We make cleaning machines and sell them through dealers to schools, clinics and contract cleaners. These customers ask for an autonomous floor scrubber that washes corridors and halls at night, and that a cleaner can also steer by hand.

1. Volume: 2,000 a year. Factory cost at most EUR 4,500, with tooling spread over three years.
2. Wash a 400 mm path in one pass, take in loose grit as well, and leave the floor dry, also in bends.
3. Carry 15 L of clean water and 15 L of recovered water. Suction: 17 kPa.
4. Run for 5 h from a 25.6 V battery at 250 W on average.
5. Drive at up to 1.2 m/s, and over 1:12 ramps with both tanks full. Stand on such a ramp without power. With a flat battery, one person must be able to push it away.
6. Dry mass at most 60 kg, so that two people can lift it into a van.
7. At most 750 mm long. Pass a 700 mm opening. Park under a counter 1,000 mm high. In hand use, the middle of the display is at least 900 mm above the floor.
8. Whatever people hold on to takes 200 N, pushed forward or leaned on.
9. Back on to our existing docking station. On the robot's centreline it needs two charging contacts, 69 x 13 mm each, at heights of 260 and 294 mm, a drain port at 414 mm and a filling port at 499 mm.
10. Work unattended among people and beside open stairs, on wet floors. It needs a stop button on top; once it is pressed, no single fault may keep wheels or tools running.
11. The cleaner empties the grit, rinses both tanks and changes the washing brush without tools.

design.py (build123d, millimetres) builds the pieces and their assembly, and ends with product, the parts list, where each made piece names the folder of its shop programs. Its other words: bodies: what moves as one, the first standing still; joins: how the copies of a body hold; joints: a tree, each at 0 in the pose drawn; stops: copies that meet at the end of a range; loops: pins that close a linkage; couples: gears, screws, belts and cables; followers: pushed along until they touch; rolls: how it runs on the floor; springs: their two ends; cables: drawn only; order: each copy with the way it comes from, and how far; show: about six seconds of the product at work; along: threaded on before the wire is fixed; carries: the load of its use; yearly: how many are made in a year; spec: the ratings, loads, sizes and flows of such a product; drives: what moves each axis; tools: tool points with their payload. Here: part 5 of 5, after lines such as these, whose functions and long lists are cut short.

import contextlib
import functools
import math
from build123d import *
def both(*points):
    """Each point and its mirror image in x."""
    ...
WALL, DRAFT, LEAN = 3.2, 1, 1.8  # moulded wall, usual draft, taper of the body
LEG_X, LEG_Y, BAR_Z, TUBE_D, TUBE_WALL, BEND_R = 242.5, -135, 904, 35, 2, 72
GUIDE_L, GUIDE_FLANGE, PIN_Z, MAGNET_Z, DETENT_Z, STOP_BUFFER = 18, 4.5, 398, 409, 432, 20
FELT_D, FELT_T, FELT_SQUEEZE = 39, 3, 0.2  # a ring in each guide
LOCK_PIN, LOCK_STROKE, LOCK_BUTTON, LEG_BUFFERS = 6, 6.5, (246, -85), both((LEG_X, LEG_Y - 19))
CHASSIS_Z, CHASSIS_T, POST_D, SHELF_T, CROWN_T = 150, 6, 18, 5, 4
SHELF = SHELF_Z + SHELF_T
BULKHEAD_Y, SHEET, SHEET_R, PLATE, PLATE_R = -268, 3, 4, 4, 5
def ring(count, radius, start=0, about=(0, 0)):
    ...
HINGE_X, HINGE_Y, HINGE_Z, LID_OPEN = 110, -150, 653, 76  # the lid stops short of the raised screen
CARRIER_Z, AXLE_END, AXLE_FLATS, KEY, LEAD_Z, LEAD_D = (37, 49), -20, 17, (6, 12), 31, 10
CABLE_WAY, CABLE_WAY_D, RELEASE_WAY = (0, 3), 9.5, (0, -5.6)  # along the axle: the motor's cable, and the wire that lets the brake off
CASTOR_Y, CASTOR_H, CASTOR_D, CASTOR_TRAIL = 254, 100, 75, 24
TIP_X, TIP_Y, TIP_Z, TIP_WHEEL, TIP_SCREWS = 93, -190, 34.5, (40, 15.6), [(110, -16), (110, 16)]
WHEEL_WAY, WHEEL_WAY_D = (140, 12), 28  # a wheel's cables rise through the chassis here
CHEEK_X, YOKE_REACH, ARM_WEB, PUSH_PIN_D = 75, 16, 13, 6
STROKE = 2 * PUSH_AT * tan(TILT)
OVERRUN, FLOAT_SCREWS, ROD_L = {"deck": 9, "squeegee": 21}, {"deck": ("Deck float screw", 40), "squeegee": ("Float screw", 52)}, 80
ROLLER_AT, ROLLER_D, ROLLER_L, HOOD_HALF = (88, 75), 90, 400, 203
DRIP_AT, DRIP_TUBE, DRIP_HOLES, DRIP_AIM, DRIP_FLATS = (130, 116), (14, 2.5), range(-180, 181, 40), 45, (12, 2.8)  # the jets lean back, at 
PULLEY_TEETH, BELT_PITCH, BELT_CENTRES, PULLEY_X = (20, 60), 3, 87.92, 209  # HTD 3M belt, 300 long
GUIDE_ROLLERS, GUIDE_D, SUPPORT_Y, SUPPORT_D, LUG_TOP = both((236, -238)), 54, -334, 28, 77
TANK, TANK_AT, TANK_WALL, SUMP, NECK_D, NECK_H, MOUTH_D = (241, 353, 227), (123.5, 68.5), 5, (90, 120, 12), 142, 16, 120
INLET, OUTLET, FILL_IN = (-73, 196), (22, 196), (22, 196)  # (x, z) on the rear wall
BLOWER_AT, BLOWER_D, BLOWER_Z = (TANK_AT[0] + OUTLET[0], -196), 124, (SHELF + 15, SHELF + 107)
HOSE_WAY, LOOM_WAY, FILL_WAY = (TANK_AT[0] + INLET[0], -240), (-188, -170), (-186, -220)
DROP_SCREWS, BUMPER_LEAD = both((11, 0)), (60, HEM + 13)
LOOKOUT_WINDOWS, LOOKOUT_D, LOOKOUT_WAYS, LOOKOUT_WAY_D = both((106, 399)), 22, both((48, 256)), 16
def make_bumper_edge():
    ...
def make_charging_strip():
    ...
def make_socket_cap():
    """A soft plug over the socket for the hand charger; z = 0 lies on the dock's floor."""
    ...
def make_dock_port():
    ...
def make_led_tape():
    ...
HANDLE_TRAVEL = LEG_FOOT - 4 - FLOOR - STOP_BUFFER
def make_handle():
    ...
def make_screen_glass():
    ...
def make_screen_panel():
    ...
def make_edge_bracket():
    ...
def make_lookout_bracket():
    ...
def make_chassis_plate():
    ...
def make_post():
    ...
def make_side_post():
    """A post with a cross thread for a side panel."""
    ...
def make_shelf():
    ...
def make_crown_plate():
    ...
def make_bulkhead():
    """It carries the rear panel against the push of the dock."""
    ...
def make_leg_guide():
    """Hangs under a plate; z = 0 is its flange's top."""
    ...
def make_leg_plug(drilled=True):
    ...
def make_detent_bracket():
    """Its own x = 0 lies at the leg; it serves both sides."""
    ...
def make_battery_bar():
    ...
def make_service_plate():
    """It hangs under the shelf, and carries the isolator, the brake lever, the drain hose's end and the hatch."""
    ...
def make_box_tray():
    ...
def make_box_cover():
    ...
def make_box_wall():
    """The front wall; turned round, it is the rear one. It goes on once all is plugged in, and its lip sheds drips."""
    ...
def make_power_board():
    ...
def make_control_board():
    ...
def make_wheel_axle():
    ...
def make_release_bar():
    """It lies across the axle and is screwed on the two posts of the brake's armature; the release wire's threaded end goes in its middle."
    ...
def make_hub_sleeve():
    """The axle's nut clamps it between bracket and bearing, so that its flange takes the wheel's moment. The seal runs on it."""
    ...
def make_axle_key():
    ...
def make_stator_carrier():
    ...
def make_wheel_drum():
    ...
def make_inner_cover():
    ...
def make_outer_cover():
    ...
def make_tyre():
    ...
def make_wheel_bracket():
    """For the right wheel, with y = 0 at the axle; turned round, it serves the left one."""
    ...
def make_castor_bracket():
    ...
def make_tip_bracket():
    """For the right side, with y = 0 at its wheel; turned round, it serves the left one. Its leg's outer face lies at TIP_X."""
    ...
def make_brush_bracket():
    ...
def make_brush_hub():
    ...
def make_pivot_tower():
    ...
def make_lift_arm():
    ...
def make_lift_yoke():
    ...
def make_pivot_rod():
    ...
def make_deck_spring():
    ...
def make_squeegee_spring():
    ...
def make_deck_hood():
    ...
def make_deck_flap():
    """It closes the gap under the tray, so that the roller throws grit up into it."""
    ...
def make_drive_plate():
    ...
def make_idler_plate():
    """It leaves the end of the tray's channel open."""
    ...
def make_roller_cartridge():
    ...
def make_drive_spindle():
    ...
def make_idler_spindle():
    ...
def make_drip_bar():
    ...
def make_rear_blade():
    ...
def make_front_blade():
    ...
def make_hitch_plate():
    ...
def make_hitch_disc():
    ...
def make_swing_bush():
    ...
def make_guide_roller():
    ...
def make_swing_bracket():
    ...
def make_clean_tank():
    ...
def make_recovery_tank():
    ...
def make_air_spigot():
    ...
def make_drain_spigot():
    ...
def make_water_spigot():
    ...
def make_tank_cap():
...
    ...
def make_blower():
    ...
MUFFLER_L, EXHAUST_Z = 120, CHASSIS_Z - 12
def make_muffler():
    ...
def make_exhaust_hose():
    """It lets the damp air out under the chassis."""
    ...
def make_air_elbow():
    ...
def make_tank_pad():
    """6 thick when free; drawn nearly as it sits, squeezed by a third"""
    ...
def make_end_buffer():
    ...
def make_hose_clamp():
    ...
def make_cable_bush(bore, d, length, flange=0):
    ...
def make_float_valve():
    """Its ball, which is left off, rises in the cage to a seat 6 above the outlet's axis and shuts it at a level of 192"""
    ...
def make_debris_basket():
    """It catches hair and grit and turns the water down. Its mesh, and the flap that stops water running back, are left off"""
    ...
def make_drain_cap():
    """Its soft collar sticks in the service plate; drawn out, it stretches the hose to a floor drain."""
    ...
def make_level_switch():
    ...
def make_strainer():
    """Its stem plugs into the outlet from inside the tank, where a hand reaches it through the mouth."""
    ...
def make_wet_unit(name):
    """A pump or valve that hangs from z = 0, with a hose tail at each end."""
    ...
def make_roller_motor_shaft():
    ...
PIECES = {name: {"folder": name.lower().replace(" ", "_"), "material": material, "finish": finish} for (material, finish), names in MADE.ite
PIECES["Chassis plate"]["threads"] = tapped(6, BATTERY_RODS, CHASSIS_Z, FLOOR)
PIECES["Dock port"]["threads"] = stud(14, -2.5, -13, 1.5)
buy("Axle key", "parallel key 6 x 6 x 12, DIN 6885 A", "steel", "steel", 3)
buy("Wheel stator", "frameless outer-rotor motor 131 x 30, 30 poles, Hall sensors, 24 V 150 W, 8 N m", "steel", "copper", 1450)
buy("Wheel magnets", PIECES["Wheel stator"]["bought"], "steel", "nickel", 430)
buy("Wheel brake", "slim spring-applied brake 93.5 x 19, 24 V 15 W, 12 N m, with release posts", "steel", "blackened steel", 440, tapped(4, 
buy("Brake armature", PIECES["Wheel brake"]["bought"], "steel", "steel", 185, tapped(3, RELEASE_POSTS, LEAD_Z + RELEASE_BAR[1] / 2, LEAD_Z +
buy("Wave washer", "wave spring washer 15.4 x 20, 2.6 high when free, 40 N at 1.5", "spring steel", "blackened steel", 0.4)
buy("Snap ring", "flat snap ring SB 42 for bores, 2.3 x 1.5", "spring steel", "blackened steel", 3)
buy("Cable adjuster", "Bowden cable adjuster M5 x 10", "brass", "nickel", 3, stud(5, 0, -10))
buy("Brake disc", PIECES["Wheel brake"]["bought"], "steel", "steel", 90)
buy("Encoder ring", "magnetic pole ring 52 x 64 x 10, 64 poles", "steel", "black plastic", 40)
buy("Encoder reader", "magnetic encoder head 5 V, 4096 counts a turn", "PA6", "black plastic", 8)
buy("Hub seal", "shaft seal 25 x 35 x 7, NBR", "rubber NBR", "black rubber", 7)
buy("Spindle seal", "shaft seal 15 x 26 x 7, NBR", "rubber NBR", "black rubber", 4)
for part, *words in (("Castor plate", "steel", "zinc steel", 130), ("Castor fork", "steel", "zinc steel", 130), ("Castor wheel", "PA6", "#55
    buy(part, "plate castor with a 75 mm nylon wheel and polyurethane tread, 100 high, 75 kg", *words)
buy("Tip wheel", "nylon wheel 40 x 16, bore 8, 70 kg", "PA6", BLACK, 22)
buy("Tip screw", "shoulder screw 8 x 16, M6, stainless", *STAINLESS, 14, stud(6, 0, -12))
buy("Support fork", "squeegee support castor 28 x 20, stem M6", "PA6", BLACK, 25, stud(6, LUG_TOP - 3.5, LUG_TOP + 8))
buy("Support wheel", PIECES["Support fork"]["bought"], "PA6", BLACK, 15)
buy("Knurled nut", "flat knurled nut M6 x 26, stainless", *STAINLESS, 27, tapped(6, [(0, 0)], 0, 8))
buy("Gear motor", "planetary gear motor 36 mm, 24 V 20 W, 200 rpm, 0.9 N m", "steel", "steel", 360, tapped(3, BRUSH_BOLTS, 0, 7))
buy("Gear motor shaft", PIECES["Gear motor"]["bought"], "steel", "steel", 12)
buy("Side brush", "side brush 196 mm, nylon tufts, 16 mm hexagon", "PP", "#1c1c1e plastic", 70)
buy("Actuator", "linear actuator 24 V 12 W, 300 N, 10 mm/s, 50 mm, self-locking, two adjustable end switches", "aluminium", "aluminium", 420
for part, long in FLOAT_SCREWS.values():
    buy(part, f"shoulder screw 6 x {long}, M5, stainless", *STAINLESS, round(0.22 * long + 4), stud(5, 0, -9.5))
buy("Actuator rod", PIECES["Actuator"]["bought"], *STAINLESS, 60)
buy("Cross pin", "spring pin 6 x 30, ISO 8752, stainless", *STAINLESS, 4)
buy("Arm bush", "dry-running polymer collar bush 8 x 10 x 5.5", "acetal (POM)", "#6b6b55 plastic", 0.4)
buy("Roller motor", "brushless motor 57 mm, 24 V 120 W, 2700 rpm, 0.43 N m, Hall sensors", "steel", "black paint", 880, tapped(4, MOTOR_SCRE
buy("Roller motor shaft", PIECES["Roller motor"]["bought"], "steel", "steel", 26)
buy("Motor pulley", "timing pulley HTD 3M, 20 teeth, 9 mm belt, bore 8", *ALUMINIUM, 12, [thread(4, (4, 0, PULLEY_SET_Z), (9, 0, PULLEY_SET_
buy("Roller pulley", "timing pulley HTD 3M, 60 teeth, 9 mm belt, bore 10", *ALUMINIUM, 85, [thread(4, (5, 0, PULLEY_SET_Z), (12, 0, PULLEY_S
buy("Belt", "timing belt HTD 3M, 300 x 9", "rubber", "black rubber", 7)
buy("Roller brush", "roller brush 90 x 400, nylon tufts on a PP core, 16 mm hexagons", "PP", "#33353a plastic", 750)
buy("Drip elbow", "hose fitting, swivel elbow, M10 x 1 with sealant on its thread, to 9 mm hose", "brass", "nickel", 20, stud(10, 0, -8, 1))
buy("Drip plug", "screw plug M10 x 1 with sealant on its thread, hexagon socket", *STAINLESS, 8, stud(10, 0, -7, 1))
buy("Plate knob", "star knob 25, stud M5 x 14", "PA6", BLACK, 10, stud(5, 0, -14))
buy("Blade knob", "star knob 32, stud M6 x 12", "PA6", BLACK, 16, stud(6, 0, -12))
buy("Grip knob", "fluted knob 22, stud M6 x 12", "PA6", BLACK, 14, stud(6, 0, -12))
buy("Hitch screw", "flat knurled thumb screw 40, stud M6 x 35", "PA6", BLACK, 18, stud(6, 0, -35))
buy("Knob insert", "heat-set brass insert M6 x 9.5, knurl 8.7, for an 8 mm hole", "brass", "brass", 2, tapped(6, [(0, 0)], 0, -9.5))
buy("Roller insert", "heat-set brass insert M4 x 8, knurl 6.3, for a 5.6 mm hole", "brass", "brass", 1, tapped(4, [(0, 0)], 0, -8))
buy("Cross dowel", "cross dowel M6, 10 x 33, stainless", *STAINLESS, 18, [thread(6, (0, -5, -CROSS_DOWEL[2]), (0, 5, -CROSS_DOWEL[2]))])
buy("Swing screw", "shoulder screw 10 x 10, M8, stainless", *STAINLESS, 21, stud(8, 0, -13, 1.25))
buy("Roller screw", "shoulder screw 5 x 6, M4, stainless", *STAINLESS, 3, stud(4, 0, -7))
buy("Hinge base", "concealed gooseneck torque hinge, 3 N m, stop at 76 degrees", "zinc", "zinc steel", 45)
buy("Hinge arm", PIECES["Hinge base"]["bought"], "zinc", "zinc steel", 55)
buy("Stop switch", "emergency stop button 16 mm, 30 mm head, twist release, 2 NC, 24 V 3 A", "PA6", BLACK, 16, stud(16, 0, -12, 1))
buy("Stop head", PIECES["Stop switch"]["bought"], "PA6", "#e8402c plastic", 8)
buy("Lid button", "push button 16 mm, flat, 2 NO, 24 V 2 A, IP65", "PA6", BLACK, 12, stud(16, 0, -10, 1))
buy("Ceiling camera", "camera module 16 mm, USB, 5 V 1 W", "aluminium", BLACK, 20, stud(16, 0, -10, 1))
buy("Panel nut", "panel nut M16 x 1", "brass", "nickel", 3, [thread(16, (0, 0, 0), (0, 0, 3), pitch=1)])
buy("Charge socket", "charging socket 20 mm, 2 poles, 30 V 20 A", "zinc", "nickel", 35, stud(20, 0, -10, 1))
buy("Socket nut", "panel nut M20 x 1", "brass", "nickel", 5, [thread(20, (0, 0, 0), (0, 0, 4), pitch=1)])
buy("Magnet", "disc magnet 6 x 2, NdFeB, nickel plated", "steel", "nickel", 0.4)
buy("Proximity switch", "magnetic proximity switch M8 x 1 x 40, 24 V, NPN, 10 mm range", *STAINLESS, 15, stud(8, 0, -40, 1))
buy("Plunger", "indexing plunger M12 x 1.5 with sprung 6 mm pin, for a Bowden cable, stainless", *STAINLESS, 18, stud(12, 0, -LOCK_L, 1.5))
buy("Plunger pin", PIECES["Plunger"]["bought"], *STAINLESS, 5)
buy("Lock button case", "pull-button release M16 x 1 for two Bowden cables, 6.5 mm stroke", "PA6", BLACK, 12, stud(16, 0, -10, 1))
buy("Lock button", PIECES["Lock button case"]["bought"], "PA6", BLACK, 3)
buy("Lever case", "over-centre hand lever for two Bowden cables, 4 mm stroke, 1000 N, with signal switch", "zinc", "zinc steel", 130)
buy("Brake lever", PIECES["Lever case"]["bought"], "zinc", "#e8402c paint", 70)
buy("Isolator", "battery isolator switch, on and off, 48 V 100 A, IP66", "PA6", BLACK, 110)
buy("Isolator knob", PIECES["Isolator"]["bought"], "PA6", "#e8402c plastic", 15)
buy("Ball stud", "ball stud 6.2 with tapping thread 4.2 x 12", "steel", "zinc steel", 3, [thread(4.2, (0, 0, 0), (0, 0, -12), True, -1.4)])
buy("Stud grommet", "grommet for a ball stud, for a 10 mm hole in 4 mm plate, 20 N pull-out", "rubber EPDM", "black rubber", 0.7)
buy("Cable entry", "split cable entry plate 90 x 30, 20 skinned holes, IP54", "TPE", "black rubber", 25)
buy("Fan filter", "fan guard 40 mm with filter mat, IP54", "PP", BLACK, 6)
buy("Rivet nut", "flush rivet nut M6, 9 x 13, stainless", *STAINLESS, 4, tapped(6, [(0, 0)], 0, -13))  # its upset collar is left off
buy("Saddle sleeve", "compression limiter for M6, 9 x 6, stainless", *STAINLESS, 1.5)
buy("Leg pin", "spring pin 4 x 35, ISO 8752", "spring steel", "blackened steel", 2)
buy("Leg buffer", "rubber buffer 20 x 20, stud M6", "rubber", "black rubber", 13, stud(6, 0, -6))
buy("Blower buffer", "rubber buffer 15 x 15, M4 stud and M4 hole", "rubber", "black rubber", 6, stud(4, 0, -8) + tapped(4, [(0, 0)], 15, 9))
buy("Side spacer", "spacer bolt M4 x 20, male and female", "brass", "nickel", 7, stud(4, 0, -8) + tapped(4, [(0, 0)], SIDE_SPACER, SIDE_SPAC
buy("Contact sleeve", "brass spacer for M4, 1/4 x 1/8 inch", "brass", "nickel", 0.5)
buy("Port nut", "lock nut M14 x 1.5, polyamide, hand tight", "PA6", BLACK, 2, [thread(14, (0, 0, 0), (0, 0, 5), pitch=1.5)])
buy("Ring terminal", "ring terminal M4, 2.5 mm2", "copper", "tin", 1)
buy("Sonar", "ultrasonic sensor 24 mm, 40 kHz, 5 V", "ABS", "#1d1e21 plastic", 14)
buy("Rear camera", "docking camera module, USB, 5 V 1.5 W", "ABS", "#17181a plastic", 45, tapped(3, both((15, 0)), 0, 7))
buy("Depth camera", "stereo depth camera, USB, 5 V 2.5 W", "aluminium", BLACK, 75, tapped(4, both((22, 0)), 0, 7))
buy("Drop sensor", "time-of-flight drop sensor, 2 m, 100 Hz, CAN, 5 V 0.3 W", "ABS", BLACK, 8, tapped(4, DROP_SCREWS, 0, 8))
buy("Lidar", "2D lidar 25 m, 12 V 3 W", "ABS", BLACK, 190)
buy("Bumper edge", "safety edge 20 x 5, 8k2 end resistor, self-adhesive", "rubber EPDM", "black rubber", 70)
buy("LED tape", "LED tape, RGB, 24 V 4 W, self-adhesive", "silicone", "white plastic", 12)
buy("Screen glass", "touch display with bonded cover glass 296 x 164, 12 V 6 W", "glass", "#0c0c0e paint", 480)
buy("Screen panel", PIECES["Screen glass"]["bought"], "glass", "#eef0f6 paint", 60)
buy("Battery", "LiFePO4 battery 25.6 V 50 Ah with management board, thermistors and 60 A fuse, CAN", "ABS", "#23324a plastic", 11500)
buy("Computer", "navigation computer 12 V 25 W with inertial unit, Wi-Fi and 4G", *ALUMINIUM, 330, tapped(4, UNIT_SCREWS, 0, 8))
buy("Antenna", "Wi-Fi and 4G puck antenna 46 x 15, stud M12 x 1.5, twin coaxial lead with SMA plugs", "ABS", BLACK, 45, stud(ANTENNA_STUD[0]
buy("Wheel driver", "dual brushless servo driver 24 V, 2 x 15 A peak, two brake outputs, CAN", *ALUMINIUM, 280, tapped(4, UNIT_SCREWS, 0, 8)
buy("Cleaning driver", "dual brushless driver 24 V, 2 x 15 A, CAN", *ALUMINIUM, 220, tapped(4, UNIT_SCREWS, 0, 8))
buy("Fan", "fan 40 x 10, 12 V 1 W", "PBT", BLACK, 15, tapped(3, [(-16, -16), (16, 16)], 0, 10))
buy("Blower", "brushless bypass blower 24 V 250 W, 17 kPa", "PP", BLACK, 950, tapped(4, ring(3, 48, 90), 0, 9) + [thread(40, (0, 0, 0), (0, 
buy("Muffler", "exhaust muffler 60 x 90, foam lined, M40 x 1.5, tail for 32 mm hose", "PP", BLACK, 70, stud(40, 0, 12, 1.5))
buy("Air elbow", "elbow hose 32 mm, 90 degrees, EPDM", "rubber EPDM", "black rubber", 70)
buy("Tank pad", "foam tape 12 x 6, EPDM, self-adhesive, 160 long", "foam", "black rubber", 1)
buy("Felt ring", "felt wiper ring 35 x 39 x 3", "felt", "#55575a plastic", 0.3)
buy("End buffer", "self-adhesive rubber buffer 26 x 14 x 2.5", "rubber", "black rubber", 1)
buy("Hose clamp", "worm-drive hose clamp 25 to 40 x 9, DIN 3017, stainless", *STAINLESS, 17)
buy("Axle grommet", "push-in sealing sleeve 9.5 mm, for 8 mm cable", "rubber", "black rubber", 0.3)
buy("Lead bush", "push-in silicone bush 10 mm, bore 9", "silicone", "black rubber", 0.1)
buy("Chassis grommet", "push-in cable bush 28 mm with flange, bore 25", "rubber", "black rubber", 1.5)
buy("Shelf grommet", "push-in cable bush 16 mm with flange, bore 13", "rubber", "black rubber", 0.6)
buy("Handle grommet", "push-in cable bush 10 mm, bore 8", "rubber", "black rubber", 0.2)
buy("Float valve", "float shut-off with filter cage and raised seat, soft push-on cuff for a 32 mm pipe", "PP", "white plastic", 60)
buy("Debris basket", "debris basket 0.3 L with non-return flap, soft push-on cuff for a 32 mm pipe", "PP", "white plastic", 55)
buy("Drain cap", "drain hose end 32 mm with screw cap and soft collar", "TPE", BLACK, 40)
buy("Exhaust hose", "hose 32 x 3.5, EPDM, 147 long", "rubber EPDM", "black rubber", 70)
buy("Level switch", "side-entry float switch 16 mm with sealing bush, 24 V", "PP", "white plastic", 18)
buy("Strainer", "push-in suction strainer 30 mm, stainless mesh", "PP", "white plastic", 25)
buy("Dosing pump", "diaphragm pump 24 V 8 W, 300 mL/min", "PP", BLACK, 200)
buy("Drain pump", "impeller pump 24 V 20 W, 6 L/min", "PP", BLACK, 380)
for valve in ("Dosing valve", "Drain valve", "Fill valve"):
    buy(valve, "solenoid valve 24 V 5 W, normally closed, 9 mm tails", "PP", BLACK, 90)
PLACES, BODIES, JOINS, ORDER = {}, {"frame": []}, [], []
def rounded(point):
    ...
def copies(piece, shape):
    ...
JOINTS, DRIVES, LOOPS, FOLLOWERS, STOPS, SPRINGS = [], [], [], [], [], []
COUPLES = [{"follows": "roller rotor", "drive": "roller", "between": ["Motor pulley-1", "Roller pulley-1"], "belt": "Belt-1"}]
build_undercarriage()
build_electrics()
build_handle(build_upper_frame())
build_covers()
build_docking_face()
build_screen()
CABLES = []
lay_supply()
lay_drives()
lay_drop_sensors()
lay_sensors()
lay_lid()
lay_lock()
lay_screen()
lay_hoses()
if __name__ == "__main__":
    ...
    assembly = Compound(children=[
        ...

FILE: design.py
        *copies("Socket cap", make_socket_cap()),  # Socket cap
        *copies("Tank cap", make_tank_cap()),  # Tank cap
        *copies("Dock port", make_dock_port()),  # Dock port
        *copies("Leg guide", make_leg_guide()),  # Leg guide
        *copies("Leg plug", make_leg_plug()),  # Leg plug
        *copies("Swing bush", make_swing_bush()),  # Swing bush
        *copies("Guide roller", make_guide_roller()),  # Guide roller
        *copies("Clean tank", make_clean_tank()),  # Clean tank
        *copies("Recovery tank", make_recovery_tank()),  # Recovery tank
        *copies("Air spigot", make_air_spigot()),  # Air spigot
        *copies("Water spigot", make_water_spigot()),  # Water spigot
        *copies("Drain spigot", make_drain_spigot()),  # Drain spigot
        *copies("Tyre", make_tyre()),  # Tyre
        *copies("Rear blade", make_rear_blade()),  # Rear blade
        *copies("Front blade", make_front_blade()),  # Front blade
        *copies("Deck flap", make_deck_flap()),  # Deck flap
        *copies("Charging strip", make_charging_strip()),  # Charging strip
        *copies("Handle", make_handle()),  # Handle
        *copies("Deck hood", make_deck_hood()),  # Deck hood
        *copies("Shelf", make_shelf()),  # Shelf
        *copies("Crown plate", make_crown_plate()),  # Crown plate
        *copies("Box tray", make_box_tray()),  # Box tray
        *copies("Box cover", make_box_cover()),  # Box cover
        *copies("Box wall", make_box_wall()),  # Box wall
        *copies("Service plate", make_service_plate()),  # Service plate
        *copies("Wheel drum", make_wheel_drum()),  # Wheel drum
        *copies("Inner cover", make_inner_cover()),  # Inner cover
        *copies("Outer cover", make_outer_cover()),  # Outer cover
        *copies("Chassis plate", make_chassis_plate()),  # Chassis plate
        *copies("Post", make_post()),  # Post
        *copies("Side post", make_side_post()),  # Side post
        *copies("Stator carrier", make_stator_carrier()),  # Stator carrier
        *copies("Roller cartridge", make_roller_cartridge()),  # Roller cartridge
        *copies("Hitch disc", make_hitch_disc()),  # Hitch disc
        *copies("Pivot tower", make_pivot_tower()),  # Pivot tower
        *copies("Lift arm", make_lift_arm()),  # Lift arm
        *copies("Lift yoke", make_lift_yoke()),  # Lift yoke
        *copies("Swing bracket", make_swing_bracket()),  # Swing bracket
        *copies("Bulkhead", make_bulkhead()),  # Bulkhead
        *copies("Detent bracket", make_detent_bracket()),  # Detent bracket
        *copies("Battery bar", make_battery_bar()),  # Battery bar
        *copies("Castor bracket", make_castor_bracket()),  # Castor bracket
        *copies("Brush bracket", make_brush_bracket()),  # Brush bracket
        *copies("Edge bracket", make_edge_bracket()),  # Edge bracket
        *copies("Lookout bracket", make_lookout_bracket()),  # Lookout bracket
        *copies("Tip bracket", make_tip_bracket()),  # Tip bracket
        *copies("Wheel bracket", make_wheel_bracket()),  # Wheel bracket
        *copies("Drive plate", make_drive_plate()),  # Drive plate
        *copies("Idler plate", make_idler_plate()),  # Idler plate
        *copies("Hitch plate", make_hitch_plate()),  # Hitch plate
        *copies("Drip bar", make_drip_bar()),  # Drip bar
        *copies("Deck spring", make_deck_spring()),  # Deck spring
        *copies("Squeegee spring", make_squeegee_spring()),  # Squeegee spring
        *copies("Pivot rod", make_pivot_rod()),  # Pivot rod
        *copies("Drive spindle", make_drive_spindle()),  # Drive spindle
        *copies("Idler spindle", make_idler_spindle()),  # Idler spindle
        *copies("Brush hub", make_brush_hub()),  # Brush hub
        *copies("Hub sleeve", make_hub_sleeve()),  # Hub sleeve
        *copies("Wheel axle", make_wheel_axle()),  # Wheel axle
        *copies("Release bar", make_release_bar()),  # Release bar
        *copies("Power board", make_power_board()),  # Power board
        *copies("Control board", make_control_board()),  # Control board
        *copies("Axle key", make_axle_key()),  # Axle key
        *copies("Wheel stator", make_wheel_stator()),  # Wheel stator
        *copies("Wheel magnets", make_wheel_magnets()),  # Wheel magnets
        *copies("Wheel brake", make_wheel_brake()),  # Wheel brake
        *copies("Brake armature", make_brake_armature()),  # Brake armature
        *copies("Brake disc", make_brake_disc()),  # Brake disc
        *copies("Wave washer", make_wave_washer()),  # Wave washer
        *copies("Snap ring", make_snap_ring()),  # Snap ring
        *copies("Cable adjuster", make_cable_adjuster()),  # Cable adjuster
        *copies("Encoder ring", make_sleeve(52.06, 64, 14, 24)),  # Encoder ring
        *copies("Encoder reader", make_encoder_reader()),  # Encoder reader
        *copies("Hub seal", make_shaft_seal(25, 35)),  # Hub seal
        *copies("Spindle seal", make_shaft_seal(15, 26)),  # Spindle seal
        *copies("Castor plate", make_castor_plate()),  # Castor plate
        *copies("Castor fork", make_castor_fork()),  # Castor fork
        *copies("Castor wheel", make_small_wheel(8.1, CASTOR_D, 25)),  # Castor wheel
        *copies("Tip wheel", make_small_wheel(8.1, *TIP_WHEEL)),  # Tip wheel
        *copies("Tip screw", make_shoulder_screw(8, 16, 6, 12, 13, 5.5)),  # Tip screw
        *copies("Support fork", make_support_fork()),  # Support fork
        *copies("Support wheel", make_small_wheel(5.1, SUPPORT_D, 20)),  # Support wheel
        *copies("Knurled nut", make_knurled_nut()),  # Knurled nut
        *copies("Gear motor", make_gear_motor()),  # Gear motor
        *copies("Gear motor shaft", make_gear_motor_shaft()),  # Gear motor shaft
        *copies("Side brush", make_side_brush()),  # Side brush
        *copies("Actuator", make_actuator_case()),  # Actuator
        *copies("Float screw", make_shoulder_screw(6, FLOAT_SCREWS["squeegee"][1], 5, 9.5, 10, 4.5)),  # Float screw
        *copies("Deck float screw", make_shoulder_screw(6, FLOAT_SCREWS["deck"][1], 5, 9.5, 10, 4.5)),  # Deck float screw
        *copies("Actuator rod", make_actuator_rod()),  # Actuator rod
        *copies("Cross pin", make_spring_pin(PUSH_PIN_D, 30)),  # Cross pin
        *copies("Arm bush", make_flanged_bush()),  # Arm bush
        *copies("Roller motor", make_roller_motor()),  # Roller motor
        *copies("Roller motor shaft", make_roller_motor_shaft()),  # Roller motor shaft
        *copies("Motor pulley", make_pulley(PULLEY_TEETH[0], 8, 18)),  # Motor pulley
        *copies("Roller pulley", make_pulley(PULLEY_TEETH[1], 10, 24)),  # Roller pulley
        *copies("Belt", make_belt()),  # Belt
        *copies("Roller brush", make_roller_brush()),  # Roller brush
        *copies("Drip elbow", make_drip_elbow()),  # Drip elbow
        *copies("Drip plug", make_drip_plug()),  # Drip plug
        *copies("Plate knob", make_knob(25, 17, 5, 14, 6)),  # Plate knob
        *copies("Blade knob", make_knob(32, 21, 6, 12, 7)),  # Blade knob
        *copies("Grip knob", make_knob(22, 25, 6, 12, 12)),  # Grip knob
        *copies("Hitch screw", make_hitch_screw()),  # Hitch screw
        *copies("Knob insert", make_sleeve(6, 8, -9.5, 0)),  # Knob insert
        *copies("Roller insert", make_sleeve(4, 5.66, -8, 0)),  # Roller insert
        *copies("Cross dowel", make_cross_dowel()),  # Cross dowel
        *copies("Swing screw", make_shoulder_screw(10, 10, 8, 13, 16, 7)),  # Swing screw
        *copies("Roller screw", make_shoulder_screw(5, 6, 4, 7, 9, 4)),  # Roller screw
        *copies("Hinge base", make_hinge_base()),  # Hinge base
        *copies("Hinge arm", make_hinge_arm()),  # Hinge arm
        *copies("Stop switch", make_stop_switch()),  # Stop switch
        *copies("Stop head", make_stop_head()),  # Stop head
        *copies("Lid button", make_panel_unit(16, 24, 20, 2, 13)),  # Lid button
        *copies("Ceiling camera", make_panel_unit(16, 24, 26, 3, 12)),  # Ceiling camera
        *copies("Panel nut", make_nut(16, 19, 3)),  # Panel nut
        *copies("Charge socket", make_panel_unit(20, 22, 28, 4, 16)),  # Charge socket
        *copies("Socket nut", make_nut(20, 24, 4)),  # Socket nut
        *copies("Magnet", make_pin(6, 2)),  # Magnet
        *copies("Proximity switch", make_threaded_rod(8, 40)),  # Proximity switch
        *copies("Plunger", make_plunger_body()),  # Plunger
        *copies("Plunger pin", make_plunger_pin()),  # Plunger pin
        *copies("Lock button case", make_lock_button_case()),  # Lock button case
        *copies("Lock button", make_lock_button()),  # Lock button
        *copies("Lever case", make_lever_case()),  # Lever case
        *copies("Brake lever", make_brake_lever()),  # Brake lever
        *copies("Isolator", make_isolator()),  # Isolator
        *copies("Isolator knob", make_isolator_knob()),  # Isolator knob
        *copies("Ball stud", make_ball_stud()),  # Ball stud
        *copies("Stud grommet", make_stud_grommet()),  # Stud grommet
        *copies("Cable entry", make_cable_entry()),  # Cable entry
        *copies("Fan filter", make_fan_filter()),  # Fan filter
        *copies("Rivet nut", make_sleeve(6, 9, -13, 0)),  # Rivet nut
        *copies("Saddle sleeve", make_sleeve(6.4, 9, -6, 0)),  # Saddle sleeve
        *copies("Leg pin", make_sleeve(2.4, 4, 0, TUBE_D)),  # Leg pin
        *copies("Leg buffer", make_buffer(20, STOP_BUFFER, 6, 6)),  # Leg buffer
        *copies("Blower buffer", make_buffer(15, 15, 4, 8, 6)),  # Blower buffer
        *copies("Side spacer", make_spacer_bolt()),  # Side spacer
        *copies("Contact sleeve", make_sleeve(4.3, 6.35, 0, WALL)),  # Contact sleeve
        *copies("Port nut", make_nut(14, 18, 5)),  # Port nut
        *copies("Ring terminal", make_ring_terminal()),  # Ring terminal
        *copies("Sonar", make_sonar()),  # Sonar
        *copies("Rear camera", make_rear_camera()),  # Rear camera
        *copies("Depth camera", make_case(84, 24, 26, both((22, 0)), 7)),  # Depth camera
        *copies("Drop sensor", make_case(32, 14, 14, DROP_SCREWS, 8)),  # Drop sensor
        *copies("Lidar", make_lidar()),  # Lidar
        *copies("Bumper edge", make_bumper_edge()),  # Bumper edge
        *copies("LED tape", make_led_tape()),  # LED tape
        *copies("Screen glass", make_screen_glass()),  # Screen glass
        *copies("Screen panel", make_screen_panel()),  # Screen panel
        *copies("Battery", make_battery()),  # Battery
        *copies("Computer", make_box_unit("Computer")),  # Computer
        *copies("Antenna", make_antenna()),  # Antenna
        *copies("Wheel driver", make_box_unit("Wheel driver")),  # Wheel driver
        *copies("Cleaning driver", make_box_unit("Cleaning driver")),  # Cleaning driver
        *copies("Fan", make_fan()),  # Fan
        *copies("Blower", make_blower()),  # Blower
        *copies("Muffler", make_muffler()),  # Muffler
        *copies("Air elbow", make_air_elbow()),  # Air elbow
        *copies("Tank pad", make_tank_pad()),  # Tank pad
        *copies("Felt ring", make_sleeve(TUBE_D - 2 * FELT_SQUEEZE, FELT_D + FELT_SQUEEZE, -FELT_T, 0)),  # Felt ring
        *copies("End buffer", make_end_buffer()),  # End buffer
        *copies("Hose clamp", make_hose_clamp()),  # Hose clamp
        *copies("Axle grommet", make_cable_bush(8, CABLE_WAY_D - 0.3, 8)),  # Axle grommet
        *copies("Lead bush", make_cable_bush(9, LEAD_D - 0.3, 4)),  # Lead bush
        *copies("Handle grommet", make_cable_bush(8, 10, 3)),  # Handle grommet
        *copies("Chassis grommet", make_cable_bush(25, WHEEL_WAY_D - 0.3, CHASSIS_T, 2)),  # Chassis grommet
        *copies("Shelf grommet", make_cable_bush(13, LOOKOUT_WAY_D - 0.3, SHELF_T, 1.2)),  # Shelf grommet
        *copies("Float valve", make_float_valve()),  # Float valve
        *copies("Exhaust hose", make_exhaust_hose()),  # Exhaust hose
        *copies("Drain cap", make_drain_cap()),  # Drain cap
        *copies("Debris basket", make_debris_basket()),  # Debris basket
        *copies("Level switch", make_level_switch()),  # Level switch
        *copies("Strainer", make_strainer()),  # Strainer
        *copies("Dosing pump", make_wet_unit("Dosing pump")),  # Dosing pump
        *copies("Drain pump", make_wet_unit("Drain pump")),  # Drain pump
        *copies("Dosing valve", make_wet_unit("Dosing valve")),  # Dosing valve
        *copies("Drain valve", make_wet_unit("Drain valve")),  # Drain valve
        *copies("Fill valve", make_wet_unit("Fill valve")),  # Fill valve
        *copies("Button screw M3x12", make_button_screw(3, 12)),  # Button screw M3x12
        *copies("Button screw M3x6", make_button_screw(3, 6)),  # Button screw M3x6
        *copies("Button screw M3x4", make_button_screw(3, 4)),  # Button screw M3x4
        *copies("Button screw M4x10", make_button_screw(4, 10)),  # Button screw M4x10
        *copies("Button screw M4x12", make_button_screw(4, 12)),  # Button screw M4x12
        *copies("Button screw M4x6", make_button_screw(4, 6)),  # Button screw M4x6
        *copies("Button screw M4x8", make_button_screw(4, 8)),  # Button screw M4x8
        *copies("Button screw M5x12", make_button_screw(5, 12)),  # Button screw M5x12
        *copies("Button screw M6x16", make_button_screw(6, 16)),  # Button screw M6x16
        *copies("Cap screw M3x25", make_cap_screw(3, 25)),  # Cap screw M3x25
        *copies("Cap screw M3x8", make_cap_screw(3, 8)),  # Cap screw M3x8
        *copies("Cap screw M4x10", make_cap_screw(4, 10)),  # Cap screw M4x10
        *copies("Cap screw M4x20", make_cap_screw(4, 20)),  # Cap screw M4x20
        *copies("Cap screw M4x6", make_cap_screw(4, 6)),  # Cap screw M4x6
        *copies("Cap screw M4x8", make_cap_screw(4, 8)),  # Cap screw M4x8
        *copies("Cap screw M5x6", make_cap_screw(5, 6)),  # Cap screw M5x6
        *copies("Cap screw M5x8", make_cap_screw(5, 8)),  # Cap screw M5x8
        *copies("Cap screw M6x10", make_cap_screw(6, 10)),  # Cap screw M6x10
        *copies("Cap screw M6x12", make_cap_screw(6, 12)),  # Cap screw M6x12
        *copies("Cap screw M6x25", make_cap_screw(6, 25)),  # Cap screw M6x25
        *copies("Cap screw M8x16", make_cap_screw(8, 16)),  # Cap screw M8x16

        *copies("Clinch nut M4", make_clinch_nut()),  # Clinch nut M4
        *copies("Clip 6", make_clip(6)),  # Clip 6
        *copies("Clip 9", make_clip(9)),  # Clip 9
        *copies("Countersunk screw M4x12", make_countersunk_screw(4, 12)),  # Countersunk screw M4x12
        *copies("Dowel 5x10", make_pin(5, 10)),  # Dowel 5x10
        *copies("Inner ring 6001", make_inner_ring(6001)),  # Inner ring 6001
        *copies("Inner ring 6002", make_inner_ring(6002)),  # Inner ring 6002
        *copies("Inner ring 6004", make_inner_ring(6004)),  # Inner ring 6004
        *copies("Lock nut M6", make_lock_nut(6)),  # Lock nut M6
        *copies("Lock nut M8", make_lock_nut(8)),  # Lock nut M8
        *copies("Outer ring 6001", make_outer_ring(6001)),  # Outer ring 6001
        *copies("Outer ring 6002", make_outer_ring(6002)),  # Outer ring 6002
        *copies("Outer ring 6004", make_outer_ring(6004)),  # Outer ring 6004
        *copies("Set screw M4x5", make_set_screw(4, 5)),  # Set screw M4x5
        *copies("Set screw M4x6", make_set_screw(4, 6)),  # Set screw M4x6
        *copies("Standoff M3x10", make_sleeve(3, 4.2, 0, 10)),  # Standoff M3x10
        *copies("Tapping screw 3.5x13", make_tapping_screw(3.5, 13)),  # Tapping screw 3.5x13
        *copies("Tapping screw 4.2x13", make_tapping_screw(4.2, 13)),  # Tapping screw 4.2x13
        *copies("Thin nut M12x1.5", make_nut(12, *THIN_NUTS[12])),  # Thin nut M12x1.5
        *copies("Thin nut M20x1.5", make_nut(20, *THIN_NUTS[20])),  # Thin nut M20x1.5
        *copies("Thin nut M8x1", make_nut(8, *THIN_NUTS[8])),  # Thin nut M8x1
        *copies("Threaded rod M6x200", make_threaded_rod(6, 200)),  # Threaded rod M6x200
        *copies("Washer M20", make_sleeve(21, 37, 0, 3)),  # Washer M20
        *copies("Washer M4", make_sleeve(4.3, 9, 0, 0.8)),  # Washer M4
        *copies("Washer M6", make_sleeve(6.4, 12, 0, 1.6)),  # Washer M6
    ])

product = {
    "name": "Autonomous floor scrubber",
    "yearly": 2000,
    "pieces": PIECES,
    "bodies": BODIES,
    "joins": JOINS,
    "joints": JOINTS,
    "stops": STOPS,
    "loops": LOOPS,
    "followers": FOLLOWERS,
    "couples": COUPLES,
    "springs": SPRINGS,
    "drives": DRIVES,
    "rolls": {"along": [0, 1, 0], "wheels": [["right wheel", "Tyre-1"], ["left wheel", "Tyre-2"], ["castor wheel", "Castor wheel-1"]]},
    "tools": [{"on": f"{kind} tank-1", "at": [x, TANK_AT[1], SHELF + TANK[2] / 2], "payload_kg": 15} for kind, x in (("Clean", -TANK_AT[0]), ("Recovery", TANK_AT[0]))],
    "carries": [{"on": ["Clean tank-1", "Recovery tank-1"], "newtons": 300}],
    "cables": CABLES,
    "order": ORDER,
    "show": [
        {"move": {"lid": LID_OPEN, "squeegee lift": STROKE}, "seconds": 1},
        {"move": {"lid": 0, "lock button": LOCK_STROKE}, "seconds": 0.7},
        {"move": {"handle": -HANDLE_TRAVEL, "deck lift": -STROKE, "squeegee lift": 0}, "seconds": 1},
        {"move": {"lock button": 0}, "seconds": 0.2},
        {"light": True, "move": {"roll": 500, "roller": 2160, "left brush": 720, "right brush": 720, "squeegee swing": 8}, "seconds": 2.5, "steady": True},
        {"move": {"lock button": LOCK_STROKE}, "seconds": 0.2},
        {"move": {"handle": 0, "deck lift": 0, "squeegee swing": 0}, "seconds": 1},
        {"move": {"lock button": 0}, "seconds": 0.2},
    ],
    "spec": {"size": [663, None, None], "grams": 60000, "volts": 25.6, "watts": 250, "run_hours": 5,  # the body is 568 wide; the side brushes reach beyond it
             "flows": [{"of": "water", "bar": 1, "in": [-HOOD_HALF - SHEET - 10, DRIP_AT[0], DRIP_AT[1] + 19], "out": [DRIP_HOLES[-1], *rounded(ring(1, 6, -90 - DRIP_AIM, DRIP_AT)[0])], "bore": 1.2},
                       {"of": "air", "bar": 0.17, "in": [HOSE_WAY[0], TANK_AT[1] - TANK[1] / 2 - 25, SHELF + INLET[1]], "out": [*BLOWER_AT, EXHAUST_Z + 8], "bore": 24}],
             "loads": [{"on": "Handle-1", "newtons": 200, "way": way, "at": [0, LEG_Y, BAR_Z]} for way in ([0, 1, 0], [0, 0, -1])]},
}
